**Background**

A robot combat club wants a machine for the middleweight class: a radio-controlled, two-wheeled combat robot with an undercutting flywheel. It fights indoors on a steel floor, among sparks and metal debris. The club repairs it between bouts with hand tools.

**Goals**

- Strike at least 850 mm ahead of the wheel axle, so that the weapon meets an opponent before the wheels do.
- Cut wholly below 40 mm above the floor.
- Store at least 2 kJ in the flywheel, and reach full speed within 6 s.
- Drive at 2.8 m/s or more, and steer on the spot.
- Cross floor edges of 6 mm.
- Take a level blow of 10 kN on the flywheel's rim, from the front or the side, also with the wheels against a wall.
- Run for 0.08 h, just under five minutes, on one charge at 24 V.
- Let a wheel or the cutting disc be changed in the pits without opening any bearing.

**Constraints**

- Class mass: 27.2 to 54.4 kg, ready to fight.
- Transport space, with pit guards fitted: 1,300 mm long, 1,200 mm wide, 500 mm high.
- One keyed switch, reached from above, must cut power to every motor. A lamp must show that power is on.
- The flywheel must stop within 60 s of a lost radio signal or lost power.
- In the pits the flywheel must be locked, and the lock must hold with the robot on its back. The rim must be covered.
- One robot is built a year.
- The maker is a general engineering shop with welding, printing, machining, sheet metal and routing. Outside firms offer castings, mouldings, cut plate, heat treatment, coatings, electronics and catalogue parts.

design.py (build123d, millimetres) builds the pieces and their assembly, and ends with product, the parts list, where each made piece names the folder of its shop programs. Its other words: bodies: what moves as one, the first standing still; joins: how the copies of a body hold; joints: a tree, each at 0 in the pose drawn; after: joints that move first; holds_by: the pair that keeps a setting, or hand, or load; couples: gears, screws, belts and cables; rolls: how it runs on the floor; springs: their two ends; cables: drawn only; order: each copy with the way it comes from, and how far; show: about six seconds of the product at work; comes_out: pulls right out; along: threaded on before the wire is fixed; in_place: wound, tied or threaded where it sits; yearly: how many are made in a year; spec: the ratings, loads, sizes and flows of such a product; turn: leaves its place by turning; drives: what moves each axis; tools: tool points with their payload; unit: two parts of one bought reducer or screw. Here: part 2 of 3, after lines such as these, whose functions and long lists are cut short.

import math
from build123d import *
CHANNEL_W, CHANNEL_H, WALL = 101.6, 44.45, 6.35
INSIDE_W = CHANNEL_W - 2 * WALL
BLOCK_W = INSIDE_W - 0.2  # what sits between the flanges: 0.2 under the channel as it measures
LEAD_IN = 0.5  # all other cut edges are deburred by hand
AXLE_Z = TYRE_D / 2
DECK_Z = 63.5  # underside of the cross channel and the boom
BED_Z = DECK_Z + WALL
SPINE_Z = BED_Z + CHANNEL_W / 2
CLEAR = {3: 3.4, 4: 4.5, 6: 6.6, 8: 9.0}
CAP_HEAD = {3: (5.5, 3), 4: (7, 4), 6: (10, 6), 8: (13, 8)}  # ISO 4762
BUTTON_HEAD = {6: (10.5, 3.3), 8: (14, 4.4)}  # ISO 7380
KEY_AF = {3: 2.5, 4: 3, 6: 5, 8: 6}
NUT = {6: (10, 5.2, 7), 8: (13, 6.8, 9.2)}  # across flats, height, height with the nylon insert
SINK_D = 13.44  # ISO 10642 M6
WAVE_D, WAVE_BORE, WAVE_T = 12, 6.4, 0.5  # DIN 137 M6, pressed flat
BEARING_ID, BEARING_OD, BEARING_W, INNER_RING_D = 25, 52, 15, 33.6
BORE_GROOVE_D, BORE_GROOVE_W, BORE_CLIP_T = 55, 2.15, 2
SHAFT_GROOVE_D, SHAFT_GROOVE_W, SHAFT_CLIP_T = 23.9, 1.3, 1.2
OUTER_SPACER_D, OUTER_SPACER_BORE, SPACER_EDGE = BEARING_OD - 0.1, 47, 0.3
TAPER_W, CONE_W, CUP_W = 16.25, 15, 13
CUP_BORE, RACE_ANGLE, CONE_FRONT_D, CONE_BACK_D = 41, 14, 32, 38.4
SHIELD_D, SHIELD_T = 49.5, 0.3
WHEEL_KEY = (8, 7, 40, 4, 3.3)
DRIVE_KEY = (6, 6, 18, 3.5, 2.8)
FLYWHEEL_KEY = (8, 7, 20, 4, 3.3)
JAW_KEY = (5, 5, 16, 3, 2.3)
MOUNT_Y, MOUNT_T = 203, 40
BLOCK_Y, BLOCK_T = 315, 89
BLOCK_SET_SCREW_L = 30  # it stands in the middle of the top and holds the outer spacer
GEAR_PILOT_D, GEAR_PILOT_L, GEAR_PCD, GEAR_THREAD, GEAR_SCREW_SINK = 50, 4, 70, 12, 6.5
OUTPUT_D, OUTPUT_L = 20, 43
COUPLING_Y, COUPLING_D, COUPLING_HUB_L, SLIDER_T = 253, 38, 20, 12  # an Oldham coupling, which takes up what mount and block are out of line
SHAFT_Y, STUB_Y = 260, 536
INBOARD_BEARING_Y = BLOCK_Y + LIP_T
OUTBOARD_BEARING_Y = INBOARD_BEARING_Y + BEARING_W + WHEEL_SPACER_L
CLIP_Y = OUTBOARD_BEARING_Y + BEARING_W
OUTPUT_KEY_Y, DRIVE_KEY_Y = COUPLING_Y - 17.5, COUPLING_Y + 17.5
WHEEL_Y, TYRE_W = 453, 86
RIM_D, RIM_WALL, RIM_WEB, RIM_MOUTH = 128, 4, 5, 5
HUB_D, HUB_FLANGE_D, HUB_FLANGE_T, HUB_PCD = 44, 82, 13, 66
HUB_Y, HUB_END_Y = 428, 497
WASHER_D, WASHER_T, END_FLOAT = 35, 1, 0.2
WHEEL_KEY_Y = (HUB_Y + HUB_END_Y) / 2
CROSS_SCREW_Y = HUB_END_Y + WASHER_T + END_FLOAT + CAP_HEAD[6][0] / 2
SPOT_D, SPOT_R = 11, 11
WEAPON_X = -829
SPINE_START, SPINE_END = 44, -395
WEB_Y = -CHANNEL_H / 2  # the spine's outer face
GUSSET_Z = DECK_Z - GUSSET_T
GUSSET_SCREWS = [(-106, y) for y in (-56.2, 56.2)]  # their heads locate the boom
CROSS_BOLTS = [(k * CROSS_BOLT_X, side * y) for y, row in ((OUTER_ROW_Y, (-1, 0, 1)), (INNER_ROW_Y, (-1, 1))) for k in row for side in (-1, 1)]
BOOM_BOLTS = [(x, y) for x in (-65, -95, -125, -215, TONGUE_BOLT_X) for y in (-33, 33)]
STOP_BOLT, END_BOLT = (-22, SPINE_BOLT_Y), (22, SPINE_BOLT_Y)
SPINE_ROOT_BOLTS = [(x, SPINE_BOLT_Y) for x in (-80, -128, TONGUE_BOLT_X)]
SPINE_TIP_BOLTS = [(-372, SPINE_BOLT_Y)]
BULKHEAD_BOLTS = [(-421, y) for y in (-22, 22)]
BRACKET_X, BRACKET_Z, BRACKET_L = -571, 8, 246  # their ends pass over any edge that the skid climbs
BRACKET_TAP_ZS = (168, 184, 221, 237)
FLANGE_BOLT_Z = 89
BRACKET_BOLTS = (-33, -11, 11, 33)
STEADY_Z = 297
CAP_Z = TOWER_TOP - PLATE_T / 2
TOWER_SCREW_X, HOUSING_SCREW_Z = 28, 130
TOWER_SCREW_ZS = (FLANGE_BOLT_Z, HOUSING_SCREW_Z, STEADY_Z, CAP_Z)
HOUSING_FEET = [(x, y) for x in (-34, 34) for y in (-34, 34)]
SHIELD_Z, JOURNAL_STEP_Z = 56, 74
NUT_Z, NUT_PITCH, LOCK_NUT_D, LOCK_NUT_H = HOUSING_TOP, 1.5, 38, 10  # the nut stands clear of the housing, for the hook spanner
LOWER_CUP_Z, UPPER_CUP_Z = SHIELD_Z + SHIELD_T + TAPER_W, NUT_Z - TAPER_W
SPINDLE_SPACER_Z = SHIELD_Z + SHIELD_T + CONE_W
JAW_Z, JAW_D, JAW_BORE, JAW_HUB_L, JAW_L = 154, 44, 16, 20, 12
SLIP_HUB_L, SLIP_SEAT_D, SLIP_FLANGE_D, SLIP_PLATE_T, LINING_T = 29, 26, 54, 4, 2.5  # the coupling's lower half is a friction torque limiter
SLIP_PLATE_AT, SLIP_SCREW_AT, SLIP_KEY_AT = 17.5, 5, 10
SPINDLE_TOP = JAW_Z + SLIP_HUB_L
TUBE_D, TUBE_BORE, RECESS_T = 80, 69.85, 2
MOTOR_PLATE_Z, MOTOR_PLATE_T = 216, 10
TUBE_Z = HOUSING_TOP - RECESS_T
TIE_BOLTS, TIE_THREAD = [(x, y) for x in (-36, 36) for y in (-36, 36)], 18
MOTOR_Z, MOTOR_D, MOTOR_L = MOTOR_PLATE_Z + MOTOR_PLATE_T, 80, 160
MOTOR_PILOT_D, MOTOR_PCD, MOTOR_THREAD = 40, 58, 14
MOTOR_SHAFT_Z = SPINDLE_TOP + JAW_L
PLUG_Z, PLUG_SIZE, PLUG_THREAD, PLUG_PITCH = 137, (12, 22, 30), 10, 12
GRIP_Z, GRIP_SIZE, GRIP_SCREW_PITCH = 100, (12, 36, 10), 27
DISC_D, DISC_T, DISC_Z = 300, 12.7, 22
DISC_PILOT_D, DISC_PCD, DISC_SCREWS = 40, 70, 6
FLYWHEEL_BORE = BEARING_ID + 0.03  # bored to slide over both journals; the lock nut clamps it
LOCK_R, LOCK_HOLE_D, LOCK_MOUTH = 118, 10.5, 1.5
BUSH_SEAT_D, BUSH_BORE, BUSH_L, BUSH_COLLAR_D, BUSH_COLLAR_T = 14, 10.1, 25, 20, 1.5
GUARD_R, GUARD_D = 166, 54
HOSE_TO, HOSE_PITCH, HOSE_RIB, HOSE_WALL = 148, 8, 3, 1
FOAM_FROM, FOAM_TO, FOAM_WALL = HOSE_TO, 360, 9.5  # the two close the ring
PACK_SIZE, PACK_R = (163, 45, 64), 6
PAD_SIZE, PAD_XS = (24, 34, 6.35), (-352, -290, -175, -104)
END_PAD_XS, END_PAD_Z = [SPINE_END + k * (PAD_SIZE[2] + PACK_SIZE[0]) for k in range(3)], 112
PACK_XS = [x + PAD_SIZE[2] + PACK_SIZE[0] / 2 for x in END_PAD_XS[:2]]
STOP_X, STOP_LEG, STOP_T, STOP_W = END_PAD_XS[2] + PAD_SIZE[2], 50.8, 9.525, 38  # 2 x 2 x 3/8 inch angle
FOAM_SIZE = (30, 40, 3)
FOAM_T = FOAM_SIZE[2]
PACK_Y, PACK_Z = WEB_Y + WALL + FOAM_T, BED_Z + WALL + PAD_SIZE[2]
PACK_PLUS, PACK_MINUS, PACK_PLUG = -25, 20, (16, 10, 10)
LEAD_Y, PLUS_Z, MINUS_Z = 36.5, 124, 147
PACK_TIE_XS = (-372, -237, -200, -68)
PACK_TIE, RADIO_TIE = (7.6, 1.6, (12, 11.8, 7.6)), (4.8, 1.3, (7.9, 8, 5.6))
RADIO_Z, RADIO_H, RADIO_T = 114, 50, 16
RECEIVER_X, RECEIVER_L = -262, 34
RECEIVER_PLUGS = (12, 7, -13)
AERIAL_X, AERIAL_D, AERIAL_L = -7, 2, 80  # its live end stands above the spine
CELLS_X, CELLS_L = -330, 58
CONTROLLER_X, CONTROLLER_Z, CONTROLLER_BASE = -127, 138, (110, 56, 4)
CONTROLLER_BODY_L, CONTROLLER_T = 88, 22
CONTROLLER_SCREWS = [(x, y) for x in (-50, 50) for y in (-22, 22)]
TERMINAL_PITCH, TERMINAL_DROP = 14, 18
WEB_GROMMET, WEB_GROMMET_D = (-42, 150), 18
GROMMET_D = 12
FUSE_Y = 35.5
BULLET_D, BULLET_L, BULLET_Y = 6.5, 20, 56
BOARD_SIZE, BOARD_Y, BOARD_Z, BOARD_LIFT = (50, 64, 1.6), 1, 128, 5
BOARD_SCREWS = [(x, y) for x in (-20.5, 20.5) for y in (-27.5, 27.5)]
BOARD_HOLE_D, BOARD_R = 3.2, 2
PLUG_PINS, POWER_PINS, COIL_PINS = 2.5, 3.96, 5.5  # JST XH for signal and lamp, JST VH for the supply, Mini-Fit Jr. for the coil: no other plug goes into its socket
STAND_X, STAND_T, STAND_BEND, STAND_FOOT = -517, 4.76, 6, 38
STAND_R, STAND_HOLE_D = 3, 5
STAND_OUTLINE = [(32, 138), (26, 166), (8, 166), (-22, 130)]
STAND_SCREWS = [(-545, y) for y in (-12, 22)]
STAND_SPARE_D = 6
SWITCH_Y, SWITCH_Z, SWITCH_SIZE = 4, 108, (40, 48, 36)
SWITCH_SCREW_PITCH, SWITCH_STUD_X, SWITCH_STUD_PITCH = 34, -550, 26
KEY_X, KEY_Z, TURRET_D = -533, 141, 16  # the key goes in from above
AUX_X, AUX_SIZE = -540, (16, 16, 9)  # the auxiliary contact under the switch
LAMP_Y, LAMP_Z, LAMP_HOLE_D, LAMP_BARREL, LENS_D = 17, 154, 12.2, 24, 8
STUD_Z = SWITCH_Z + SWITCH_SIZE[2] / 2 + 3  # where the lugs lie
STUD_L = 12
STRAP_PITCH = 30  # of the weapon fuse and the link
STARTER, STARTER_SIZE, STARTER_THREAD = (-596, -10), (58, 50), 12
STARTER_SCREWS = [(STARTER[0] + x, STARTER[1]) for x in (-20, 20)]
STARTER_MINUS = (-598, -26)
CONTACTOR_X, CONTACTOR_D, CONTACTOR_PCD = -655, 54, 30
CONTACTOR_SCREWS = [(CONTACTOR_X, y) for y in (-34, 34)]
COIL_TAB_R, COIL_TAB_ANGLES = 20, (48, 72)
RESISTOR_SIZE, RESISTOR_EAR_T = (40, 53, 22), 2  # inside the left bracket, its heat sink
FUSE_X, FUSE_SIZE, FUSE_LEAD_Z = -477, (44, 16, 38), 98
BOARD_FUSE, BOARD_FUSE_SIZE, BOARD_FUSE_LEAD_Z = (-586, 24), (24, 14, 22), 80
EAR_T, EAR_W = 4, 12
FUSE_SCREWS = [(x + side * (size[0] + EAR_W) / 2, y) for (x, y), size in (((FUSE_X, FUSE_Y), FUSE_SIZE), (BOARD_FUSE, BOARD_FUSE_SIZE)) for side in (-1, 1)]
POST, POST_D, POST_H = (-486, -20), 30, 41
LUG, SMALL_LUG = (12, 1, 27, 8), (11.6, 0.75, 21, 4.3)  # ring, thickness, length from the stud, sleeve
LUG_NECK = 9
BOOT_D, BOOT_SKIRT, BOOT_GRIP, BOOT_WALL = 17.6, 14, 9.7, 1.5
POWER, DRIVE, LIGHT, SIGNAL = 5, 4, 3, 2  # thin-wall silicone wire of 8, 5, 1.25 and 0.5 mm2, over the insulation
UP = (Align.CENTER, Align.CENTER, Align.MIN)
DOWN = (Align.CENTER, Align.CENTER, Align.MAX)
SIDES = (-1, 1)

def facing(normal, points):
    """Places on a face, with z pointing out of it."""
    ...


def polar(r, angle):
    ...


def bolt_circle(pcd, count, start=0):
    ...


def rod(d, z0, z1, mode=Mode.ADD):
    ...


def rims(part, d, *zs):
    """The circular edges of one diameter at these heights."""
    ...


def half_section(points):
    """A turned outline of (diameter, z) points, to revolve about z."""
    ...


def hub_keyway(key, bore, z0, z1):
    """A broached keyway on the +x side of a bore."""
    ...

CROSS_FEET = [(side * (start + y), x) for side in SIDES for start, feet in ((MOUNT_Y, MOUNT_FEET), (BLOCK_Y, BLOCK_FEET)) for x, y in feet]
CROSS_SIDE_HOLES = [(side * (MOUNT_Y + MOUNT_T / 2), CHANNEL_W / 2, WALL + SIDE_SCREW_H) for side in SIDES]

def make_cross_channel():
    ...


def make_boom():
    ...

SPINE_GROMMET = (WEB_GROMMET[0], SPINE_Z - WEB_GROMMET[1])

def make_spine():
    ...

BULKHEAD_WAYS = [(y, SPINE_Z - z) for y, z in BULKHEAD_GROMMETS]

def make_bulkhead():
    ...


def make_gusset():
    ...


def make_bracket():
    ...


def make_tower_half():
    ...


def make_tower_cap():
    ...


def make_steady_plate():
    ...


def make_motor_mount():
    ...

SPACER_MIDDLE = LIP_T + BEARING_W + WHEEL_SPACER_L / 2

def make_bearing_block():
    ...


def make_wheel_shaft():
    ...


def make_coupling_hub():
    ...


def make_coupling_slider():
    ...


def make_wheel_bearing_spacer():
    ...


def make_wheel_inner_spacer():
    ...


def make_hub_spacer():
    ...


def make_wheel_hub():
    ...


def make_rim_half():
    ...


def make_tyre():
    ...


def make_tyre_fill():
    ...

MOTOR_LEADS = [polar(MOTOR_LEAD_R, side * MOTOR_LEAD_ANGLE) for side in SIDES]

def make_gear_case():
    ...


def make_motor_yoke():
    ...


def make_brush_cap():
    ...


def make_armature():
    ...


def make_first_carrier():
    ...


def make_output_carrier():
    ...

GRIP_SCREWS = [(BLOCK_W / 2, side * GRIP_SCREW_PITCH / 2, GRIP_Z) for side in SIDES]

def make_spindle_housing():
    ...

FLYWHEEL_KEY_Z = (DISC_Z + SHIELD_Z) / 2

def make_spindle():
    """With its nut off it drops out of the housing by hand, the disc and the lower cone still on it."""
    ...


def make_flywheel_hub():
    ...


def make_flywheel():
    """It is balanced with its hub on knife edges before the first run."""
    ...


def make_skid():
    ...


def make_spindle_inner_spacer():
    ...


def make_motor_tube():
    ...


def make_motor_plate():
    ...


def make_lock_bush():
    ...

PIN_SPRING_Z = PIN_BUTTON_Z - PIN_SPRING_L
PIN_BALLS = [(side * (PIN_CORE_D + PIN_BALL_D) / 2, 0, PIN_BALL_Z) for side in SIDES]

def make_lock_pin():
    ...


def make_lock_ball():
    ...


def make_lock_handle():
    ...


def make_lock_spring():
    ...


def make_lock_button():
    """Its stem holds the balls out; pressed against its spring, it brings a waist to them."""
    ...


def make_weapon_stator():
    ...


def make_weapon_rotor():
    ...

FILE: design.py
def jaws(count, start, angle):
    """Even sectors of the coupling's face."""
    with BuildSketch(mode=Mode.PRIVATE) as sectors:
        with PolarLocations(0, count, start):
            Polygon((0, 0), polar(JAW_D, -angle / 2), polar(JAW_D, angle / 2), align=None)
        Circle(JAW_D / 2, mode=Mode.INTERSECT)
        Circle(JAW_BORE / 2 + 3.5, mode=Mode.SUBTRACT)
    return sectors.sketch


def make_jaw_hub():
    with BuildPart() as hub:
        rod(JAW_D, -JAW_HUB_L, 0)
        extrude(jaws(3, 30, 36), amount=JAW_L - 1)
        Hole(JAW_BORE / 2)
        hub_keyway(JAW_KEY, JAW_BORE, -JAW_HUB_L, 0)
        with facing((1, 0, 0), [(JAW_D / 2, 0, -JAW_HUB_L / 2)]):
            Hole(6 / 2, JAW_D / 2)
    return hub.part


LINING_ATS = (SLIP_PLATE_AT - LINING_T, SLIP_PLATE_AT + SLIP_PLATE_T)


def make_slip_hub():
    """The limiter's hub, drawn as one with its setting nut, disc spring and pressure ring"""
    low, high = LINING_ATS[0], LINING_ATS[1] + LINING_T
    with BuildPart() as hub:
        rod(JAW_D, 0, 2 * SLIP_SCREW_AT)  # setting nut
        revolve(half_section([(0, 2 * SLIP_SCREW_AT), (SLIP_SEAT_D + 4, 2 * SLIP_SCREW_AT), (JAW_D, low - 2.5), (JAW_D, low), (0, low)]), Axis.Z)  # spring and ring
        rod(SLIP_SEAT_D, low, high)
        rod(JAW_D, high, SLIP_HUB_L - 2)
        Hole(JAW_BORE / 2)
        hub_keyway(JAW_KEY, JAW_BORE, 0, SLIP_HUB_L)
        with facing((1, 0, 0), [(JAW_D / 2, 0, SLIP_SCREW_AT)]):
            Hole(6 / 2, JAW_D / 2)
    return hub.part


def make_slip_lining():
    with BuildPart() as lining:
        Cylinder(JAW_D / 2, LINING_T, align=UP)
        Hole(SLIP_SEAT_D / 2 + 0.05)
    return lining.part


def make_slip_flange():
    """The plate between the linings reaches round the hub and carries the jaws, whose roots are on z = 0."""
    plate = SLIP_PLATE_AT - SLIP_HUB_L
    with BuildPart() as flange:
        rod(SLIP_FLANGE_D, plate, 0)
        extrude(jaws(3, 30, 36), amount=JAW_L - 1)
        rod(JAW_D + 1, plate + SLIP_PLATE_T, -1.8, Mode.SUBTRACT)
        rod(SLIP_SEAT_D + 0.1, plate, plate + SLIP_PLATE_T, Mode.SUBTRACT)
        Hole(JAW_BORE / 2 + 0.5)
    return flange.part


def make_spider():
    with BuildPart() as spider:
        Cylinder(JAW_D / 2, JAW_L, align=UP)
        extrude(jaws(6, 30, 36), amount=JAW_L, mode=Mode.SUBTRACT)
        Hole(JAW_BORE / 2)
    return spider.part


def make_spindle_nut():
    with BuildPart() as nut:
        revolve(half_section([(BEARING_ID, 0), (32, 0), (LOCK_NUT_D, 2), (LOCK_NUT_D, 7), (33, 7), (31, LOCK_NUT_H), (BEARING_ID, LOCK_NUT_H)]), Axis.Z)
        with PolarLocations(LOCK_NUT_D / 2, 4):
            Box(4, 5, 7, align=UP, mode=Mode.SUBTRACT)  # for the hook spanner
    return nut.part


def slit_ring(run, d, bore):
    """A guard's section, slit toward the flywheel, so far round the rim from the rear."""
    turn = run / GUARD_R
    out = Vector(math.cos(turn), math.sin(turn), 0)
    with BuildSketch(Plane(out * GUARD_R, x_dir=out, z_dir=out.cross(Vector(0, 0, 1))), mode=Mode.PRIVATE) as ring:
        with Locations(Rot(0, 0, 180)):
            Circle(d / 2)
            Circle(bore / 2, mode=Mode.SUBTRACT)
        Rectangle(d, DISC_T, align=(Align.MAX, Align.CENTER), mode=Mode.SUBTRACT)
    return ring.sketch


def make_hose_guard():
    d = GUARD_D - 2 * HOSE_RIB
    runs = range(HOSE_PITCH // 2, int(GUARD_R * math.radians(HOSE_TO)), HOSE_PITCH)
    with BuildPart() as hose:
        revolve(slit_ring(0, d, d - 2 * HOSE_WALL), Axis.Z, HOSE_TO)
        extrude([slit_ring(run, GUARD_D, d - HOSE_WALL).face() for run in runs], amount=HOSE_RIB)
    return hose.part


def make_foam_guard():
    with BuildPart() as foam:
        revolve(slit_ring(GUARD_R * math.radians(FOAM_FROM), GUARD_D, GUARD_D - 2 * FOAM_WALL), Axis.Z, FOAM_TO - FOAM_FROM)
    return foam.part


# Electrics

STAND_NEAR, STAND_FAR = STAND_OUTLINE[-1][0], STAND_OUTLINE[0][0]
STAND_HOLES = [(SWITCH_Y, SWITCH_Z, STAND_SPARE_D), (LAMP_Y, LAMP_Z, LAMP_HOLE_D)] + [(SWITCH_Y + side * SWITCH_SCREW_PITCH / 2, SWITCH_Z, STAND_HOLE_D) for side in SIDES]


def make_switch_stand():
    """The upright's rear face is on x = 0, and the foot points forward."""
    with BuildPart() as stand:
        with BuildSketch(Plane.YZ) as upright:
            Polygon((STAND_NEAR, 0), (STAND_FAR, 0), *[(y, z - BED_Z) for y, z in STAND_OUTLINE], align=None)
            fillet([corner for corner in upright.vertices() if corner.Y > 0], STAND_R)
        extrude(amount=-STAND_T)
        with Locations((0, STAND_NEAR, 0)):
            Box(STAND_FOOT, STAND_FAR - STAND_NEAR, STAND_T, align=(Align.MAX, Align.MIN, Align.MIN))
        fillet(stand.edges().filter_by(Axis.Z).group_by(Axis.X)[0], STAND_R)
        for corner, r in ((STAND_T, STAND_BEND), (0, STAND_BEND + STAND_T)):
            fillet(stand.edges().filter_by(Axis.Y).sort_by_distance((-corner, 0, corner))[0], r)
        for y, z, d in STAND_HOLES:
            with facing((1, 0, 0), [(0, y, z - BED_Z)]):
                Hole(d / 2)
        with Locations(*[(x - STAND_X, y) for x, y in STAND_SCREWS]):
            Hole(STAND_HOLE_D / 2)
    return stand.part


def make_weapon_board():
    with BuildPart() as board:
        with BuildSketch():
            RectangleRounded(*BOARD_SIZE[:2], BOARD_R)
        extrude(amount=BOARD_SIZE[2])
        with Locations(*BOARD_SCREWS):
            Hole(BOARD_HOLE_D / 2)
    return board.part


def make_battery_pad():
    with BuildPart() as pad:
        Box(*PAD_SIZE, align=UP)
    return pad.part


STOP_HOLE = (WEB_Y + WALL - STOP_BOLT[1], STOP_BOLT[0] - STOP_X)


def make_battery_stop():
    """Its end on x = 0 lies against the spine's web, which keeps it from turning."""
    with BuildPart() as stop:
        with BuildSketch(Plane.YZ):
            Rectangle(STOP_LEG, STOP_T, align=(Align.MIN, Align.MIN))
            Rectangle(STOP_T, STOP_LEG, align=(Align.MIN, Align.MIN))
        extrude(amount=-STOP_W)
        with Locations(STOP_HOLE):
            Hole(CLEAR[8] / 2)
    return stop.part


def make_battery_pack():
    """Twenty sub-C cells in three staggered rows, in shrink sleeve, with a keyed plug for each pole."""
    with BuildPart() as pack:
        Box(*PACK_SIZE, align=(Align.CENTER, Align.MIN, Align.MIN))
        fillet(pack.edges().filter_by(Axis.Y), PACK_R)
        with Locations(*[(x, PACK_SIZE[1], PLUS_Z - PACK_Z) for x in (PACK_PLUS, PACK_MINUS)]):
            Box(*PACK_PLUG, align=(Align.CENTER, Align.MIN, Align.CENTER))
    return pack.part


def cable_tie(size, deep, high, head):
    """A tie drawn tight round a rectangle whose corner is on the origin."""
    width, thickness, head_size = size
    with BuildPart() as tie:
        with BuildSketch(Plane.YZ):
            inside = Rectangle(deep, high, align=(Align.MIN, Align.MIN), mode=Mode.PRIVATE)
            offset(inside, thickness)
            add(inside, mode=Mode.SUBTRACT)
        extrude(amount=width / 2, both=True)
        with Locations(head):
            Box(*head_size, align=(Align.CENTER, Align.MAX, Align.MIN))
    return tie.part


RADIO_OUT = FOAM_T + RADIO_T


def make_battery_tie():
    deep = WALL + FOAM_T + PACK_SIZE[1]
    return cable_tie(PACK_TIE, deep, PACK_SIZE[2], Pos(0, deep, PACK_SIZE[2]))


def make_radio_tie():
    return cable_tie(RADIO_TIE, RADIO_OUT + WALL, RADIO_H, Pos(0, 0, RADIO_H) * Rot(90, 0, 0))


def make_foam_pad():
    with BuildPart() as foam:
        Box(*FOAM_SIZE, align=UP)
    return foam.part


def make_receiver():
    with BuildPart() as receiver:
        Box(RECEIVER_L, RADIO_H, RADIO_T, align=UP)
        fillet(receiver.edges().filter_by(Axis.Z), 2)
        with Locations(*[(x, RADIO_H / 2, RADIO_T / 2) for x in RECEIVER_PLUGS]):
            Box(3, 6, 8)  # keyed three-pin plugs
        with facing((0, 1, 0), [(AERIAL_X, RADIO_H / 2, RADIO_T / 2)]):
            Cylinder(AERIAL_D / 2, AERIAL_L, align=UP)
    return receiver.part


def make_receiver_cells():
    with BuildPart() as cells:
        Box(CELLS_L, RADIO_H, RADIO_T, align=UP)
        fillet(cells.edges().filter_by(Axis.Y), RADIO_T / 2 - 1)
    return cells.part


TERMINAL_XS = [(k - 2.5) * TERMINAL_PITCH for k in range(6)]


def make_controller():
    with BuildPart() as controller:
        with BuildSketch():
            RectangleRounded(*CONTROLLER_BASE[:2], 3)
        extrude(amount=CONTROLLER_BASE[2])
        with Locations(*CONTROLLER_SCREWS):
            Hole(CLEAR[4] / 2)
        with Locations((0, 10)):
            Box(CONTROLLER_BODY_L, 34, CONTROLLER_T, align=UP)
        with Locations((0, 10, CONTROLLER_T)), GridLocations(8, 0, 10, 1):
            Box(4, 34, 6, align=DOWN, mode=Mode.SUBTRACT)  # fins
        with Locations(*[(x, -TERMINAL_DROP) for x in TERMINAL_XS]):
            Box(TERMINAL_PITCH - 2, 14, CONTROLLER_T, align=UP)  # screw terminals
    return controller.part


def studs(points):
    """Copper bosses, tapped M6, whose tops are at these points."""
    with Locations(*points):
        Cylinder(6.5, 3, align=DOWN)
        Cylinder(6 / 2, STUD_L + 1, align=DOWN, mode=Mode.SUBTRACT)


SWITCH_BACK = STAND_X - STAND_T
SWITCH_STUDS = [(SWITCH_STUD_X - SWITCH_BACK, side * SWITCH_STUD_PITCH / 2, STUD_Z - SWITCH_Z) for side in SIDES]
SWITCH_TAPS = [(0, side * SWITCH_SCREW_PITCH / 2, 0) for side in SIDES]


SPINDLE_FOOT = -30


def make_switch_body():
    with BuildPart() as body:
        Box(*SWITCH_SIZE, align=(Align.MAX, Align.CENTER, Align.CENTER))
        fillet(body.edges().filter_by(Axis.X), 3)
        studs(SWITCH_STUDS)
        with Locations((AUX_X - SWITCH_BACK, 0, -SWITCH_SIZE[2] / 2)):
            Box(*AUX_SIZE, align=DOWN)
        with Locations((KEY_X - SWITCH_BACK, 0, KEY_Z - SWITCH_Z)):
            rod(TURRET_D, SPINDLE_FOOT, -1)
            rod(10.1, SPINDLE_FOOT, 0, Mode.SUBTRACT)
            rod(18.2, SPINDLE_FOOT, SPINDLE_FOOT + 6.1, Mode.SUBTRACT)  # room for the cam
        with facing((1, 0, 0), SWITCH_TAPS):
            Hole(4 / 2, 12)
    return body.part


def make_switch_spindle():
    with BuildPart() as spindle:
        rod(10, SPINDLE_FOOT, 0)
        rod(18, SPINDLE_FOOT, SPINDLE_FOOT + 6)  # cam
        extrude(hex_socket(KEY_AF[6], 0, 6), amount=6, mode=Mode.SUBTRACT)  # turned by a hex key
    return spindle.part


CASE_H = STUD_Z - 3 - BED_Z
SWITCH_OUT, SWITCH_IN = [(SWITCH_STUD_X, SWITCH_Y + y) for x, y, z in SWITCH_STUDS]
CONTACTOR_STUDS = [(x, y, STUD_Z - BED_Z) for x, y in bolt_circle(CONTACTOR_PCD, 3)]
CONTACTOR_MAKE, CONTACTOR_BREAK, CONTACTOR_COMMON = [(CONTACTOR_X + x, y) for x, y, z in CONTACTOR_STUDS]
STARTER_IN, STARTER_OUT = (SWITCH_OUT[0] - STRAP_PITCH, SWITCH_OUT[1]), (CONTACTOR_MAKE[0] + STRAP_PITCH, CONTACTOR_MAKE[1])
STARTER_STUDS = [(x - STARTER[0], y - STARTER[1], STUD_Z - BED_Z) for x, y in (STARTER_IN, STARTER_OUT, STARTER_MINUS)]
STARTER_TAPS = [(x - STARTER[0], y - STARTER[1], 0) for x, y in STARTER_SCREWS]


def make_soft_starter():
    with BuildPart() as starter:
        Box(*STARTER_SIZE, CASE_H, align=UP)
        fillet(starter.edges().filter_by(Axis.Z), 3)
        studs(STARTER_STUDS)
        with facing((0, 0, -1), STARTER_TAPS):
            Hole(4 / 2, STARTER_THREAD)
    return starter.part


def make_contactor():
    with BuildPart() as contactor:
        rod(CONTACTOR_D, 0, CASE_H)
        fillet(rims(contactor, CONTACTOR_D, CASE_H), 2)
        with BuildSketch():
            SlotOverall(CONTACTOR_D + 28, 18, rotation=90)
        extrude(amount=EAR_T)
        with Locations(*[(x - CONTACTOR_X, y) for x, y in CONTACTOR_SCREWS]):
            Hole(CLEAR[4] / 2)
        studs(CONTACTOR_STUDS)
        with Locations(*[Rot(0, 0, angle) * Pos(COIL_TAB_R, 0, CASE_H) for angle in COIL_TAB_ANGLES]):
            Box(6.3, 0.8, 8, align=UP)  # coil tabs
    return contactor.part


RESISTOR_PITCH = BRACKET_TAP_ZS[-1] - BRACKET_TAP_ZS[0]
RESISTOR_SCREWS = [(0, side * RESISTOR_PITCH / 2) for side in SIDES]


def make_brake_resistor():
    with BuildPart() as resistor:
        Box(*RESISTOR_SIZE, align=UP)
        chamfer(resistor.edges().filter_by(Axis.Y).group_by(Axis.Z)[-1], 3)
        with BuildSketch():
            RectangleRounded(RESISTOR_SIZE[0], RESISTOR_PITCH + 14, 3)
        extrude(amount=RESISTOR_EAR_T)
        with Locations(*RESISTOR_SCREWS):
            Hole(CLEAR[6] / 2)
    return resistor.part


def strap(width, height):
    """A flat conductor from stud to stud, the first on the origin, in a body of this section between the boots."""
    ring, thickness, length, sleeve_d = LUG
    with BuildPart() as part:
        with BuildSketch(), Locations((STRAP_PITCH / 2, 0)):
            Rectangle(STRAP_PITCH, 0.75 * sleeve_d)
            with GridLocations(STRAP_PITCH, 0, 2, 1):
                Circle(ring / 2)
                Circle(WAVE_BORE / 2, mode=Mode.SUBTRACT)
        extrude(amount=thickness)
        with Locations((STRAP_PITCH / 2, 0, -1)):
            Box(STRAP_PITCH - 2 * LUG_NECK, width, height, align=UP)
    return part.part


def make_weapon_fuse():
    return strap(12, 7)


def make_link():
    return strap(8, 3)


def make_boot(large, small=()):
    """It grips a terminal screw's head and reaches down over the stud, with a way for each lug."""
    stack = len(large) * LUG[1] + len(small) * SMALL_LUG[1]
    top = stack + WAVE_T + CAP_HEAD[6][1]
    with BuildPart() as boot:
        rod(BOOT_D, -3, top + BOOT_WALL)
        fillet(rims(boot, BOOT_D, top + BOOT_WALL), 3)
        rod(BOOT_SKIRT, -3, stack + 1, Mode.SUBTRACT)
        rod(BOOT_GRIP, stack, top, Mode.SUBTRACT)
        for angles, size in ((large, LUG), (small, SMALL_LUG)):
            for angle in angles:
                with Locations(Rot(0, 0, angle) * Pos(0, 0, -3)):
                    Box(BOOT_D, 0.8 * size[3], stack + 3.5, align=(Align.MIN, Align.CENTER, Align.MIN), mode=Mode.SUBTRACT)
    return boot.part


def make_fuse_holder(size):
    with BuildPart() as holder:
        Box(*size, align=UP)
        fillet(holder.edges().group_by(Axis.Z)[-1], 2)
        with BuildSketch():
            SlotOverall(size[0] + 2 * EAR_W, EAR_W)
        extrude(amount=EAR_T)
        with GridLocations(size[0] + EAR_W, 0, 2, 1):
            Hole(CLEAR[4] / 2)
    return holder.part


def make_minus_post():
    with BuildPart() as post:
        revolve(half_section([(0, 0), (POST_D, 0), (POST_D, 22), (20, POST_H - 3), (0, POST_H - 3)]), Axis.Z)
        studs([(0, 0, POST_H)])
        rod(6, 0, 13, Mode.SUBTRACT)
    return post.part


def make_lug(size):
    ring, thickness, length, sleeve_d = size
    with BuildPart() as lug:
        with BuildSketch():
            Circle(ring / 2)
            Rectangle(LUG_NECK + 1, 0.75 * sleeve_d, align=(Align.MIN, Align.CENTER))
            Circle(WAVE_BORE / 2, mode=Mode.SUBTRACT)
        extrude(amount=thickness)
        with facing((1, 0, 0), [(length, 0, sleeve_d / 2)]):
            Cylinder(sleeve_d / 2, length - LUG_NECK, align=DOWN)
        with Locations((LUG_NECK, 0, 0)):
            Box(3, 0.75 * sleeve_d, 0.375 * sleeve_d, align=(Align.MIN, Align.CENTER, Align.MIN))
    return lug.part


def make_weapon_plug():
    with BuildPart() as plug:
        Box(*PLUG_SIZE, align=(Align.MIN, Align.CENTER, Align.CENTER))
        chamfer(plug.edges().filter_by(Axis.Z).group_by(Axis.X)[-1], 2)
        with facing((1, 0, 0), [(0, 0, 0)]):
            Hole(CLEAR[3] / 2)
    return plug.part


def make_cord_grip():
    with BuildPart() as grip:
        Box(*GRIP_SIZE, align=(Align.MIN, Align.CENTER, Align.CENTER))
        with Locations(*[(GRIP_SIZE[0] / 2, side * PLUG_PITCH / 2) for side in SIDES]):
            Hole(POWER / 2)
        with facing((1, 0, 0), [(0, y, 0) for x, y, z in GRIP_SCREWS]):
            Hole(CLEAR[4] / 2)
    return grip.part


def make_motor_plug():
    with BuildPart() as plug:
        Cylinder(BULLET_D / 2, BULLET_L, align=UP)
        chamfer(rims(plug, BULLET_D, 0, BULLET_L), 0.8)
    return plug.part


def make_lamp():
    with BuildPart() as lamp:
        rod(14, 0, 2)
        chamfer(rims(lamp, 14, 2), 0.7)
        rod(12, -LAMP_BARREL, 0)
        rod(LENS_D, -2, 2, Mode.SUBTRACT)
    return lamp.part


def make_lamp_lens():
    with BuildPart() as lens:
        rod(LENS_D, -2, 3.5)
        fillet(rims(lens, LENS_D, 3.5), 1.4)
    return lens.part


def make_lamp_nut():
    with BuildPart() as nut:
        with BuildSketch():
            RegularPolygon(7.5, 6, major_radius=False)
            Circle(6, mode=Mode.SUBTRACT)
        extrude(amount=2.5)
    return nut.part


def grommet(hole):
    """A flange on the channel's back, and a tapered lip that is pushed through."""
    with BuildPart() as part:
        revolve(half_section([(hole - 4, -2), (hole + 4, -2), (hole + 4, 0), (hole, 0), (hole, WALL), (hole + 1.4, WALL), (hole - 1, WALL + 2), (hole - 4, WALL + 2)]), Axis.Z)
        fillet(rims(part, hole + 4, -2), 0.8)
    return part.part


def make_grommet():
    return grommet(GROMMET_D)


def make_spine_grommet():
    return grommet(WEB_GROMMET_D)


def make_board_spacer():
    with BuildPart() as spacer:
        Cylinder(3, BOARD_LIFT, align=UP)
        Hole(BOARD_HOLE_D / 2)
    return spacer.part


# Standard parts

def hex_socket(af, top, depth):
    with BuildSketch(Plane.XY.offset(top - depth), mode=Mode.PRIVATE) as socket:
        RegularPolygon(af / 2, 6, major_radius=False)
    return socket.sketch


def make_cap_screw(d, length):
    head, high = CAP_HEAD[d]
    with BuildPart() as screw:
        revolve(half_section([(0, -length), (0.8 * d, -length), (d, 0.1 * d - length), (d, 0), (head, 0), (head, 0.9 * high), (0.9 * head, high), (0, high)]), Axis.Z)
        extrude(hex_socket(KEY_AF[d], high, 0.55 * high), amount=high, mode=Mode.SUBTRACT)
    return screw.part


def make_button_screw(d, length):
    head, high = BUTTON_HEAD[d]
    with BuildPart() as screw:
        with BuildSketch(Plane.XZ):
            with BuildLine():
                Polyline((0.24 * head, high), (0, high), (0, -length), (0.4 * d, -length), (d / 2, 0.1 * d - length), (d / 2, 0), (head / 2, 0), (head / 2, 0.15 * high))
                ThreePointArc((head / 2, 0.15 * high), (0.39 * head, 0.65 * high), (0.24 * head, high))
            make_face()
        revolve(axis=Axis.Z)
        extrude(hex_socket(KEY_AF[d] - 1, high, 0.6 * high), amount=high, mode=Mode.SUBTRACT)
    return screw.part


def make_sunk_screw(length):
    with BuildPart() as screw:
        revolve(half_section([(0, -length), (4.8, -length), (6, 0.6 - length), (6, 3 - SINK_D / 2), (SINK_D, 0), (0, 0)]), Axis.Z)
        extrude(hex_socket(4, 0, 2.5), amount=3, mode=Mode.SUBTRACT)
    return screw.part


def make_set_screw(d, length):
    with BuildPart() as screw:
        revolve(half_section([(0, -length), (0.8 * d, -length), (d, 0.1 * d - length), (d, 0), (0, 0)]), Axis.Z)
        extrude(hex_socket(d / 2, 0, d / 2), amount=d / 2, mode=Mode.SUBTRACT)
    return screw.part


def make_nut(d):
    af, high, whole = NUT[d]
    with BuildPart() as nut:
        with BuildSketch():
            RegularPolygon(af / 2, 6, major_radius=False)
        extrude(amount=high)
        revolve(half_section([(0, 0), (af, 0), (1.16 * af, 0.12 * high), (1.16 * af, 0.88 * high), (af, high), (0, high)]), Axis.Z, mode=Mode.INTERSECT)
        with Locations((0, 0, high)):
            Cone(0.47 * af, 0.4 * af, whole - high, align=UP)  # nylon insert
        Hole(d / 2)
    return nut.part


def make_key(key):
    with BuildPart() as part:
        with BuildSketch():
            SlotOverall(key[2], key[0])
        extrude(amount=key[1])
        chamfer(part.edges().group_by(Axis.Z)[0] + part.edges().group_by(Axis.Z)[-1], 0.3)
    return part.part


def make_inner_ring():
    with BuildPart() as ring:
        Cylinder(INNER_RING_D / 2, BEARING_W, align=UP)
        Hole(BEARING_ID / 2)
        chamfer(rims(ring, BEARING_ID, 0, BEARING_W), LEAD_IN)
    return ring.part


def make_outer_ring():
    seal, race = INNER_RING_D + 0.1, 45
    with BuildPart() as ring:
        revolve(half_section([(seal, 0.3), (race, 0.3), (race, 0), (BEARING_OD, 0), (BEARING_OD, BEARING_W), (race, BEARING_W), (race, BEARING_W - 0.3), (seal, BEARING_W - 0.3)]), Axis.Z)
        chamfer(rims(ring, BEARING_OD, 0, BEARING_W), LEAD_IN)
    return ring.part


def raceway(z, play=0):
    """A point of the cup's raceway, so far from its back."""
    return CUP_BORE + 2 * z * math.tan(math.radians(RACE_ANGLE)) - play, z


def make_bearing_cup():
    with BuildPart() as cup:
        revolve(half_section([raceway(0), (BEARING_OD, 0), (BEARING_OD, CUP_W), raceway(CUP_W)]), Axis.Z)
        chamfer(rims(cup, BEARING_OD, 0), 1)
    return cup.part


def make_bearing_cone():
    """Rollers and cage are drawn as one ring with the cone"""
    front = TAPER_W - CONE_W
    rollers = [(CONE_FRONT_D, front + 1), raceway(front + 1, 0.06), raceway(CUP_W - 0.5, 0.06), (CONE_BACK_D, TAPER_W - 2)]
    with BuildPart() as cone:
        revolve(half_section([(BEARING_ID, front), (CONE_FRONT_D, front), *rollers, (CONE_BACK_D, TAPER_W), (BEARING_ID, TAPER_W)]), Axis.Z)
        chamfer(rims(cone, BEARING_ID, front, TAPER_W), LEAD_IN)
    return cone.part


def make_bearing_shield():
    """It is clamped under the lower cone, and its rim runs at the cup's face."""
    rim = SHIELD_T + TAPER_W - CUP_W - 0.05
    with BuildPart() as shield:
        rod(SHIELD_D, 0, rim)
        rod(SHIELD_D - 2 * SHIELD_T, SHIELD_T, rim, Mode.SUBTRACT)
        Hole(FLYWHEEL_BORE / 2)
    return shield.part

def make_shaft_circlip():
    inner = SHAFT_GROOVE_D / 2
    with BuildPart() as ring:
        with BuildSketch():
            with Locations((0, 0.6)):
                Circle(inner + 2.4)  # off centre: the ring thins toward its lugs
            with Locations((0, -0.6 * inner)):
                Rectangle(12.2, inner, align=(Align.CENTER, Align.MAX))
            Circle(inner + 4.4, mode=Mode.INTERSECT)
            Circle(inner, mode=Mode.SUBTRACT)
            Rectangle(4.2, 2 * inner, align=(Align.CENTER, Align.MAX), mode=Mode.SUBTRACT)
            with Locations(*[(side * 4.1, -inner - 1.8) for side in SIDES]):
                Circle(1, mode=Mode.SUBTRACT)
        extrude(amount=SHAFT_CLIP_T)
    return ring.part


def make_bore_circlip():
    outer = BORE_GROOVE_D / 2
    with BuildPart() as ring:
        with BuildSketch():
            Circle(outer)
            with Locations((0, -0.9)):
                Circle(outer - 3.8, mode=Mode.SUBTRACT)  # off centre: the ring thins toward its lugs
            with Locations((0, -outer)):
                Rectangle(17.6, 14)
            Circle(outer, mode=Mode.INTERSECT)
            Rectangle(7.6, 2 * outer, align=(Align.CENTER, Align.MAX), mode=Mode.SUBTRACT)
            with Locations(*[(side * 6.3, 5 - outer) for side in SIDES]):
                Circle(1.25, mode=Mode.SUBTRACT)
        extrude(amount=BORE_CLIP_T)
    return ring.part


def make_wheel_washer():
    with BuildPart() as washer:
        Cylinder(WASHER_D / 2, WASHER_T, align=UP)
        Hole(BEARING_ID / 2 + 0.02)
    return washer.part


def make_wave_washer():
    with BuildPart() as washer:
        Cylinder(WAVE_D / 2, WAVE_T, align=UP)
        Hole(WAVE_BORE / 2)
    return washer.part


# Places

def at(x, y, z, z_dir=(0, 0, 1), x_dir=None):
    return Plane((x, y, z), x_dir=x_dir, z_dir=z_dir).location


def axle(side, y):
    """On the axle, so far out on the left (-1) or right (1); x is up."""
    return at(0, side * y, AXLE_Z, (0, side, 0), (0, 0, 1))


def weapon(z):
    return Pos(WEAPON_X, 0, z)


def keyed(key, d):
    """A key in its keyway on the +x side of a shaft."""
    return at(d / 2 - key[3], 0, 0, (1, 0, 0), (0, 0, 1))


def set_on(key, d, length):
    """A set screw whose tip bears on that key."""
    return at(d / 2 - key[3] + key[1] + length, 0, 0, (1, 0, 0))


def below(points, z):
    return [at(x, y, z, (0, 0, -1)) for x, y in points]


def above(points, z):
    return [Pos(x, y, z) for x, y in points]


def on_web(x, z, out=0):
    """On the spine's outer face; y is up."""
    return at(x, WEB_Y - out, z, (0, -1, 0), (1, 0, 0))


FLIP = Rot(180, 0, 0)
SPINE = at(0, WEB_Y, SPINE_Z, (0, 1, 0), (1, 0, 0))
BULKHEAD = at(SPINE_END, 0, SPINE_Z, (-1, 0, 0), (0, 1, 0))
BOARD = at(SPINE_END - WALL - BOARD_LIFT, BOARD_Y, BOARD_Z, (-1, 0, 0), (0, 1, 0))
CONTROLLER = on_web(CONTROLLER_X, CONTROLLER_Z)
GUARD_Z = DISC_Z + DISC_T / 2
WHEEL_BEARINGS = [axle(side, y) for side in SIDES for y in (INBOARD_BEARING_Y, OUTBOARD_BEARING_Y)]
COUPLING_HUBS = [axle(side, COUPLING_Y) * turn * Pos(0, 0, -SLIDER_T / 2) for side in SIDES for turn in (Location(), FLIP)]
SPINDLE_BEARINGS = [weapon(LOWER_CUP_Z) * FLIP, weapon(UPPER_CUP_Z)]
JAW_HUB = weapon(MOTOR_SHAFT_Z) * FLIP
JAW_HUB_MIDDLE = JAW_HUB * Pos(0, 0, -JAW_HUB_L / 2)
LOCK = Pos(WEAPON_X + LOCK_R, 0, BED_Z + BUSH_COLLAR_T)
RESISTOR = at(BRACKET_X, -CHANNEL_W / 2, BRACKET_TAP_ZS[0] + RESISTOR_PITCH / 2, (0, 1, 0), (-1, 0, 0))
TOWER_SCREWS = {z: [at(WEAPON_X + x, side * (CHANNEL_W / 2 + WALL), z, (0, side, 0)) for side in SIDES for x in (-TOWER_SCREW_X, TOWER_SCREW_X)] for z in TOWER_SCREW_ZS}
POST_Z = BED_Z + POST_H
# Each stud with its height and, from the lowest up, the angles of its strap, its lugs and its small lug. The first four have several ways.
STUDS = [
    (SWITCH_IN, STUD_Z, [], [180], [90]),
    (SWITCH_OUT, STUD_Z, [180], [-45], []),
    (STARTER_MINUS, STUD_Z, [], [0, 180], [225]),
    (POST, POST_Z, [], [35, -60, 215], [-105]),
    (STARTER_IN, STUD_Z, [0], [], []),
    (STARTER_OUT, STUD_Z, [180], [], []),
    (CONTACTOR_MAKE, STUD_Z, [0], [], []),
    (CONTACTOR_COMMON, STUD_Z, [], [-75], []),
    (CONTACTOR_BREAK, STUD_Z, [], [], [100]),
]
LUGS = [Pos(*p, z + k * LUG[1]) * Rot(0, 0, angle) for p, z, flat, large, small in STUDS for k, angle in enumerate(large, len(flat))]
SMALL_LUGS = [Pos(*p, z + len(flat + large) * LUG[1]) * Rot(0, 0, angle) for p, z, flat, large, small in STUDS for angle in small]
STUD_TOPS = [Pos(*p, z + len(flat + large) * LUG[1] + len(small) * SMALL_LUG[1]) for p, z, flat, large, small in STUDS]
BOOTS = [Pos(*p, z) * Rot(0, 0, *flat, *large, *small) for p, z, flat, large, small in STUDS[4:]]
BULLETS = [axle(side, BULLET_Y) * Pos(x, y) for side in SIDES for x, y in MOTOR_LEADS]
ROOT_BOLTS = [END_BOLT] + SPINE_ROOT_BOLTS

if __name__ == "__main__":
    mount, block, shaft, coupling_hub, slider = make_motor_mount(), make_bearing_block(), make_wheel_shaft(), make_coupling_hub(), make_coupling_slider()
    gear_case, yoke, brush_cap, armature = make_gear_case(), make_motor_yoke(), make_brush_cap(), make_armature()
    first_carrier, output_carrier = make_first_carrier(), make_output_carrier()
    hub, rim_half, tyre, tyre_fill = make_wheel_hub(), make_rim_half(), make_tyre(), make_tyre_fill()
    bearing_spacer, inner_spacer, hub_spacer, washer = make_wheel_bearing_spacer(), make_wheel_inner_spacer(), make_hub_spacer(), make_wheel_washer()
    inner_ring, outer_ring, bore_circlip, shaft_circlip = make_inner_ring(), make_outer_ring(), make_bore_circlip(), make_shaft_circlip()
    bracket, tower_half, cup, cone, lining = make_bracket(), make_tower_half(), make_bearing_cup(), make_bearing_cone(), make_slip_lining()
    drive_key, wheel_key, jaw_key = make_key(DRIVE_KEY), make_key(WHEEL_KEY), make_key(JAW_KEY)
    pack, pad, battery_tie, radio_tie, foam_pad = make_battery_pack(), make_battery_pad(), make_battery_tie(), make_radio_tie(), make_foam_pad()
    lug, small_lug, wave_washer, motor_plug = make_lug(LUG), make_lug(SMALL_LUG), make_wave_washer(), make_motor_plug()
    small_grommet, board_spacer, boot, ball = make_grommet(), make_board_spacer(), make_boot([0]), make_lock_ball()
    supply_boot, switch_boot, starter_boot, post_boot = [make_boot(flat + large, small) for p, z, flat, large, small in STUDS[:4]]
    m8x16, m8x25, m8x30 = make_cap_screw(8, 16), make_cap_screw(8, 25), make_cap_screw(8, 30)
    boom_bolt, root_bolt = make_button_screw(8, 30), make_button_screw(8, 35)
    m6x16, m6x20, m6x45, m6x100 = make_cap_screw(6, 16), make_cap_screw(6, 20), make_cap_screw(6, 45), make_cap_screw(6, 100)
    m4x10, m4x12, m4x20, m3x12 = make_cap_screw(4, 10), make_cap_screw(4, 12), make_cap_screw(4, 20), make_cap_screw(3, 12)
    sunk16, sunk20, button6, button8 = make_sunk_screw(16), make_sunk_screw(20), make_button_screw(6, 16), make_button_screw(8, 25)
    m6x12, m4x16, short_button6, nut8, nut6 = make_cap_screw(6, 12), make_cap_screw(4, 16), make_button_screw(6, 8), make_nut(8), make_nut(6)
    set6, set10, block_set_screw = make_set_screw(6, 6), make_set_screw(6, 10), make_set_screw(8, BLOCK_SET_SCREW_L)

    assembly = Compound(children=[
        Pos(0, 0, DECK_Z) * Rot(0, 0, 90) * make_cross_channel(),  # Cross channel-1
        Pos(0, 0, DECK_Z) * make_boom(),  # Boom-1
        Pos(0, 0, GUSSET_Z) * make_gusset(),  # Gusset-1
        SPINE * make_spine(),  # Spine-1
        BULKHEAD * make_bulkhead(),  # Bulkhead-1
        *[at(BRACKET_X, side * CHANNEL_W / 2, BRACKET_Z, (0, side, 0), (0, 0, 1)) * bracket for side in SIDES],  # Bracket
        *[at(WEAPON_X, side * (CHANNEL_W / 2 + WALL), DECK_Z, (0, -side, 0), (0, 0, 1)) * tower_half for side in SIDES],  # Tower half
        weapon(CAP_Z) * make_tower_cap(),  # Tower cap-1
        weapon(STEADY_Z) * make_steady_plate(),  # Steady plate-1
        *[place * m8x30 for place in below(CROSS_BOLTS, GUSSET_Z)],  # Cross bolt
        *[place * m8x25 for place in below(BULKHEAD_BOLTS, DECK_Z)],  # Frame bolt
        *[place * nut8 for place in above(CROSS_BOLTS, BED_Z) + above(BULKHEAD_BOLTS, BED_Z + WALL) + above([STOP_BOLT], BED_Z + WALL + STOP_T)],  # Frame nut
        *[place * boom_bolt for place in above(BOOM_BOLTS, BED_Z) + above(SPINE_TIP_BOLTS, BED_Z + WALL)],  # Boom bolt
        *[place * root_bolt for place in above(ROOT_BOLTS, BED_Z + WALL)],  # Root bolt
        at(*STOP_BOLT, GUSSET_Z, (0, 0, -1)) * make_cap_screw(8, 45),  # Stop bolt-1
        *[place * nut8 for place in below(BOOM_BOLTS + ROOT_BOLTS, GUSSET_Z) + below(SPINE_TIP_BOLTS, DECK_Z)],  # Boom nut
        *[place * short_button6 for place in above(GUSSET_SCREWS, DECK_Z)],  # Gusset screw
        *[at(BRACKET_X + x, side * (CHANNEL_W / 2 + WALL), FLANGE_BOLT_Z, (0, side, 0)) * sunk20 for side in SIDES for x in BRACKET_BOLTS],  # Bracket screw
        *[at(BRACKET_X + x, side * INSIDE_W / 2, FLANGE_BOLT_Z, (0, -side, 0)) * nut6 for side in SIDES for x in BRACKET_BOLTS],  # Bracket nut
        *[place * sunk20 for place in TOWER_SCREWS[FLANGE_BOLT_Z]],  # Tower foot screw
        *[place * sunk16 for z in TOWER_SCREW_ZS[1:] for place in TOWER_SCREWS[z]],  # Tower screw

        *[axle(side, MOUNT_Y) * mount for side in SIDES],  # Motor mount
        *[axle(side, BLOCK_Y) * block for side in SIDES],  # Bearing block
        *[place * m8x25 for place in below([(x, y) for y, x in CROSS_FEET], DECK_Z)],  # Block screw
        *[at(-y, x, DECK_Z + z, (-1, 0, 0)) * button6 for x, y, z in CROSS_SIDE_HOLES],  # Side screw
        *[at(0, side * (BLOCK_Y + SPACER_MIDDLE), AXLE_Z + OUTER_SPACER_D / 2 + BLOCK_SET_SCREW_L) * block_set_screw for side in SIDES],  # Block set screw
        axle(-1, MOUNT_Y) * gear_case,  # Left gear case-1
        axle(1, MOUNT_Y) * gear_case,  # Right gear case-1
        *[axle(side, MOUNT_Y) * yoke for side in SIDES],  # Motor yoke
        *[axle(side, MOUNT_Y) * brush_cap for side in SIDES],  # Brush cap
        *[axle(side, MOUNT_Y) * armature for side in SIDES],  # Armature
        *[axle(side, MOUNT_Y) * first_carrier for side in SIDES],  # First carrier
        *[axle(side, MOUNT_Y) * output_carrier for side in SIDES],  # Output carrier
        *[axle(side, MOUNT_Y + MOUNT_T - GEAR_SCREW_SINK) * Pos(x, y) * m6x45 for side in SIDES for x, y in bolt_circle(GEAR_PCD, 4, 45)],  # Gearbox screw
        *[axle(side, y) * keyed(DRIVE_KEY, OUTPUT_D) * drive_key for side in SIDES for y in (OUTPUT_KEY_Y, DRIVE_KEY_Y)],  # Drive key
        *[place * coupling_hub for place in COUPLING_HUBS],  # Coupling hub
        *[axle(side, COUPLING_Y) * slider for side in SIDES],  # Coupling slider
        *[place * Pos(0, 0, -COUPLING_HUB_L / 2) * set_on(DRIVE_KEY, OUTPUT_D, 6) * set6 for place in COUPLING_HUBS],  # Coupling set screw
        *[axle(side, SHAFT_Y) * shaft for side in SIDES],  # Wheel shaft
        *[place * inner_ring for place in WHEEL_BEARINGS],  # Inner ring
        *[place * outer_ring for place in WHEEL_BEARINGS],  # Outer ring
        *[axle(side, INBOARD_BEARING_Y + BEARING_W) * bearing_spacer for side in SIDES],  # Wheel bearing spacer
        *[axle(side, INBOARD_BEARING_Y + BEARING_W) * inner_spacer for side in SIDES],  # Wheel inner spacer
        *[axle(side, CLIP_Y) * bore_circlip for side in SIDES],  # Bore circlip
        *[axle(side, CLIP_Y) * shaft_circlip for side in SIDES],  # Shaft circlip
        *[axle(side, CLIP_Y + SHAFT_CLIP_T) * hub_spacer for side in SIDES],  # Hub spacer
        *[axle(side, WHEEL_KEY_Y) * keyed(WHEEL_KEY, BEARING_ID) * wheel_key for side in SIDES],  # Wheel key
        *[axle(side, WHEEL_Y) * hub for side in SIDES],  # Wheel hub
        *[axle(side, WHEEL_Y) * turn * rim_half for side in SIDES for turn in (FLIP, Location())],  # Rim half
        *[axle(side, WHEEL_Y) * tyre for side in SIDES],  # Tyre
        *[axle(side, WHEEL_Y) * tyre_fill for side in SIDES],  # Tyre fill
        *[axle(side, WHEEL_Y + RIM_WEB) * Pos(x, y) * m6x20 for side in SIDES for x, y in bolt_circle(HUB_PCD, 4, 45)],  # Rim screw
        *[axle(side, HUB_END_Y) * washer for side in SIDES],  # Wheel washer
        *[at(0, side * CROSS_SCREW_Y, AXLE_Z + SPOT_R) * m6x20 for side in SIDES],  # Cross screw

        weapon(0) * make_spindle_housing(),  # Spindle housing-1
        *[weapon(0) * place * m8x16 for place in below(HOUSING_FEET, DECK_Z)],  # Housing screw
        *[place * cup for place in SPINDLE_BEARINGS],  # Bearing cup
        *[place * cone for place in SPINDLE_BEARINGS],  # Bearing cone
        weapon(SHIELD_Z) * make_bearing_shield(),  # Bearing shield-1
        weapon(SPINDLE_SPACER_Z) * make_spindle_inner_spacer(),  # Spindle inner spacer-1
        weapon(0) * make_spindle(),  # Spindle-1
        weapon(NUT_Z) * make_spindle_nut(),  # Spindle nut-1
        weapon(FLYWHEEL_KEY_Z) * keyed(FLYWHEEL_KEY, BEARING_ID) * make_key(FLYWHEEL_KEY),  # Flywheel key-1
        weapon(DISC_Z) * make_flywheel_hub(),  # Flywheel hub-1
        weapon(DISC_Z) * make_flywheel(),  # Flywheel-1
        *[weapon(0) * place * button8 for place in below(bolt_circle(DISC_PCD, DISC_SCREWS, 30), DISC_Z)],  # Flywheel screw
        weapon(0) * make_skid(),  # Skid-1
        weapon(JAW_Z) * make_slip_hub(),  # Slip hub-1
        *[weapon(JAW_Z + z) * lining for z in LINING_ATS],  # Slip lining
        weapon(SPINDLE_TOP) * make_slip_flange(),  # Slip flange-1
        JAW_HUB * make_jaw_hub(),  # Jaw hub-1
        weapon(SPINDLE_TOP) * make_spider(),  # Spider-1
        *[place * keyed(JAW_KEY, JAW_BORE) * jaw_key for place in (weapon(JAW_Z + SLIP_KEY_AT), JAW_HUB_MIDDLE)],  # Jaw key
        *[place * set_on(JAW_KEY, JAW_BORE, 10) * set10 for place in (weapon(JAW_Z + SLIP_SCREW_AT), JAW_HUB_MIDDLE)],  # Jaw set screw
        weapon(TUBE_Z) * make_motor_tube(),  # Motor tube-1
        weapon(MOTOR_PLATE_Z) * make_motor_plate(),  # Motor plate-1
        weapon(MOTOR_Z) * make_weapon_stator(),  # Weapon stator-1
        weapon(MOTOR_Z) * make_weapon_rotor(),  # Weapon rotor-1
        *[weapon(0) * place * m6x20 for place in below(bolt_circle(MOTOR_PCD, 4), MOTOR_PLATE_Z + RECESS_T)],  # Motor screw
        *[weapon(0) * place * m6x100 for place in above(TIE_BOLTS, MOTOR_Z)],  # Tie bolt
        Pos(WEAPON_X + LOCK_R, 0, BED_Z) * make_lock_bush(),  # Lock bush-1
        LOCK * make_lock_pin(),  # Lock pin-1
        LOCK * make_lock_handle(),  # Lock handle-1
        LOCK * make_lock_button(),  # Lock button-1
        LOCK * Pos(0, 0, PIN_SPRING_Z) * make_lock_spring(),  # Lock spring-1
        *[LOCK * Pos(p) * ball for p in PIN_BALLS],  # Lock ball
        weapon(GUARD_Z) * make_hose_guard(),  # Hose guard-1
        weapon(GUARD_Z) * make_foam_guard(),  # Foam guard-1

        *[Pos(x, PACK_Y + PAD_SIZE[1] / 2, BED_Z + WALL) * pad for x in PAD_XS],  # Battery pad
        *[at(x, PACK_Y + PAD_SIZE[1] / 2, END_PAD_Z, (1, 0, 0), (0, 0, 1)) * pad for x in END_PAD_XS],  # Battery pad
        Pos(STOP_X, WEB_Y + WALL, BED_Z + WALL) * Rot(0, 0, -90) * make_battery_stop(),  # Battery stop-1
        *[on_web(x, RADIO_Z, -WALL - FOAM_T) * foam_pad for x in PAD_XS],  # Battery foam
        *[Pos(x, PACK_Y, PACK_Z) * pack for x in PACK_XS],  # Battery pack
        *[Pos(x, WEB_Y, PACK_Z) * battery_tie for x in PACK_TIE_XS],  # Battery tie
        *[Pos(x, WEB_Y - RADIO_OUT, RADIO_Z - RADIO_H / 2) * radio_tie for x in (CELLS_X, RECEIVER_X)],  # Radio tie
        *[on_web(x, RADIO_Z) * foam_pad for x in (CELLS_X, RECEIVER_X)],  # Radio foam
        on_web(CELLS_X, RADIO_Z, FOAM_T) * make_receiver_cells(),  # Receiver cells-1
        on_web(RECEIVER_X, RADIO_Z, FOAM_T) * make_receiver(),  # Receiver-1
        CONTROLLER * make_controller(),  # Controller-1
        *[CONTROLLER * place * m4x10 for place in above(CONTROLLER_SCREWS, CONTROLLER_BASE[2])],  # Controller screw
        SPINE * Pos(*SPINE_GROMMET) * make_spine_grommet(),  # Spine grommet-1
        *[BULKHEAD * Pos(x, y) * small_grommet for x, y in BULKHEAD_WAYS],  # Grommet
        BOARD * make_weapon_board(),  # Weapon board-1
        *[BOARD * place * board_spacer for place in above(BOARD_SCREWS, -BOARD_LIFT)],  # Board spacer
        *[BOARD * place * m3x12 for place in above(BOARD_SCREWS, BOARD_SIZE[2])],  # Board screw
        Pos(STAND_X, 0, BED_Z) * make_switch_stand(),  # Switch stand-1
        *[place * m4x10 for place in above(STAND_SCREWS, BED_Z + STAND_T)],  # Stand screw
        Pos(SWITCH_BACK, SWITCH_Y, SWITCH_Z) * make_switch_body(),  # Main switch-1
        Pos(KEY_X, SWITCH_Y, KEY_Z) * make_switch_spindle(),  # Switch spindle-1
        *[at(STAND_X, SWITCH_Y + y, SWITCH_Z, (1, 0, 0)) * m4x12 for x, y, z in SWITCH_TAPS],  # Switch screw
        at(STAND_X, LAMP_Y, LAMP_Z, (1, 0, 0)) * make_lamp(),  # Lamp-1
        at(STAND_X, LAMP_Y, LAMP_Z, (1, 0, 0)) * make_lamp_lens(),  # Lamp lens-1
        at(SWITCH_BACK, LAMP_Y, LAMP_Z, (-1, 0, 0)) * make_lamp_nut(),  # Lamp nut-1
        Pos(CONTACTOR_X, 0, BED_Z) * make_contactor(),  # Contactor-1
        Pos(*STARTER, BED_Z) * make_soft_starter(),  # Soft starter-1
        *[place * m4x16 for place in below(STARTER_SCREWS, DECK_Z)],  # Starter screw
        Pos(*STARTER_IN, STUD_Z) * make_weapon_fuse(),  # Weapon fuse-1
        Pos(*CONTACTOR_MAKE, STUD_Z) * make_link(),  # Link-1
        RESISTOR * make_brake_resistor(),  # Brake resistor-1
        *[RESISTOR * place * short_button6 for place in above(RESISTOR_SCREWS, RESISTOR_EAR_T)],  # Resistor screw
        Pos(FUSE_X, FUSE_Y, BED_Z) * make_fuse_holder(FUSE_SIZE),  # Fuse-1
        Pos(*BOARD_FUSE, BED_Z) * make_fuse_holder(BOARD_FUSE_SIZE),  # Board fuse-1
        *[place * m4x10 for place in above(CONTACTOR_SCREWS + FUSE_SCREWS, BED_Z + EAR_T)],  # Ear screw
        Pos(*POST, BED_Z) * make_minus_post(),  # Minus post-1
        at(*POST, DECK_Z, (0, 0, -1)) * m6x16,  # Post screw-1
        *[place * lug for place in LUGS],  # Lug
        *[place * small_lug for place in SMALL_LUGS],  # Small lug
        *[place * wave_washer for place in STUD_TOPS],  # Terminal washer
        *[place * Pos(0, 0, WAVE_T) * m6x12 for place in STUD_TOPS],  # Terminal screw
        Pos(*SWITCH_IN, STUD_Z) * supply_boot,  # Supply boot-1
        Pos(*SWITCH_OUT, STUD_Z) * switch_boot,  # Switch boot-1
        Pos(*STARTER_MINUS, STUD_Z) * starter_boot,  # Starter boot-1
        Pos(*POST, POST_Z) * post_boot,  # Post boot-1
        *[place * boot for place in BOOTS],  # Boot
        weapon(PLUG_Z) * Pos(BLOCK_W / 2, 0) * make_weapon_plug(),  # Weapon plug-1
        at(WEAPON_X + BLOCK_W / 2 + PLUG_SIZE[0], 0, PLUG_Z, (1, 0, 0)) * make_cap_screw(3, 20),  # Plug screw-1
        weapon(GRIP_Z) * Pos(BLOCK_W / 2, 0) * make_cord_grip(),  # Cord grip-1
        *[at(WEAPON_X + x + GRIP_SIZE[0], y, z, (1, 0, 0)) * m4x20 for x, y, z in GRIP_SCREWS],  # Grip screw
        *[place * motor_plug for place in BULLETS],  # Motor plug
    ])

# Wiring

def lead(d, colour, *corners):
    """A wire on the frame from corner to corner, each rounded at a little over three diameters or, where there is room, wider."""
    points, radius = [Vector(p) for p in corners], 3.3 * d
    through = [(points[0], points[1] - points[0])]
    for a, b, c in zip(points, points[1:], points[2:]):
        come, go = (b - a).normalized(), (c - b).normalized()
        room = min((b - a).length, (c - b).length) / 2 - 0.5
        half_turn = math.radians(come.get_angle(go)) / 2
        cut = max(radius * math.tan(half_turn), room)
        through += [(b - come * cut, come), (b + go * cut, go)]
    through.append((points[-1], points[-1] - points[-2]))
    return {"d": d, "finish": f"{colour} plastic", "through": [["frame", list(p), list(way.normalized())] for p, way in through]}


def spot(place, x=0, y=0, z=0):
    return (place * Pos(x, y, z)).position


def from_lug(k, run, places=LUGS, size=LUG):
    """The mouth of a lug, and the first corner beyond it."""
    return [spot(places[k], size[2] + out, 0, size[3] / 2) for out in (0, run)]


def from_terminal(k, run):
    return [spot(CONTROLLER, TERMINAL_XS[k], -TERMINAL_DROP, CONTROLLER_T + out) for out in (0, run)]


def from_board(plug, pin, run, pitch=PLUG_PINS):
    return [spot(BOARD, plug[0] + pin * pitch, plug[1], BOARD_SIZE[2] + out) for out in (0, run)]
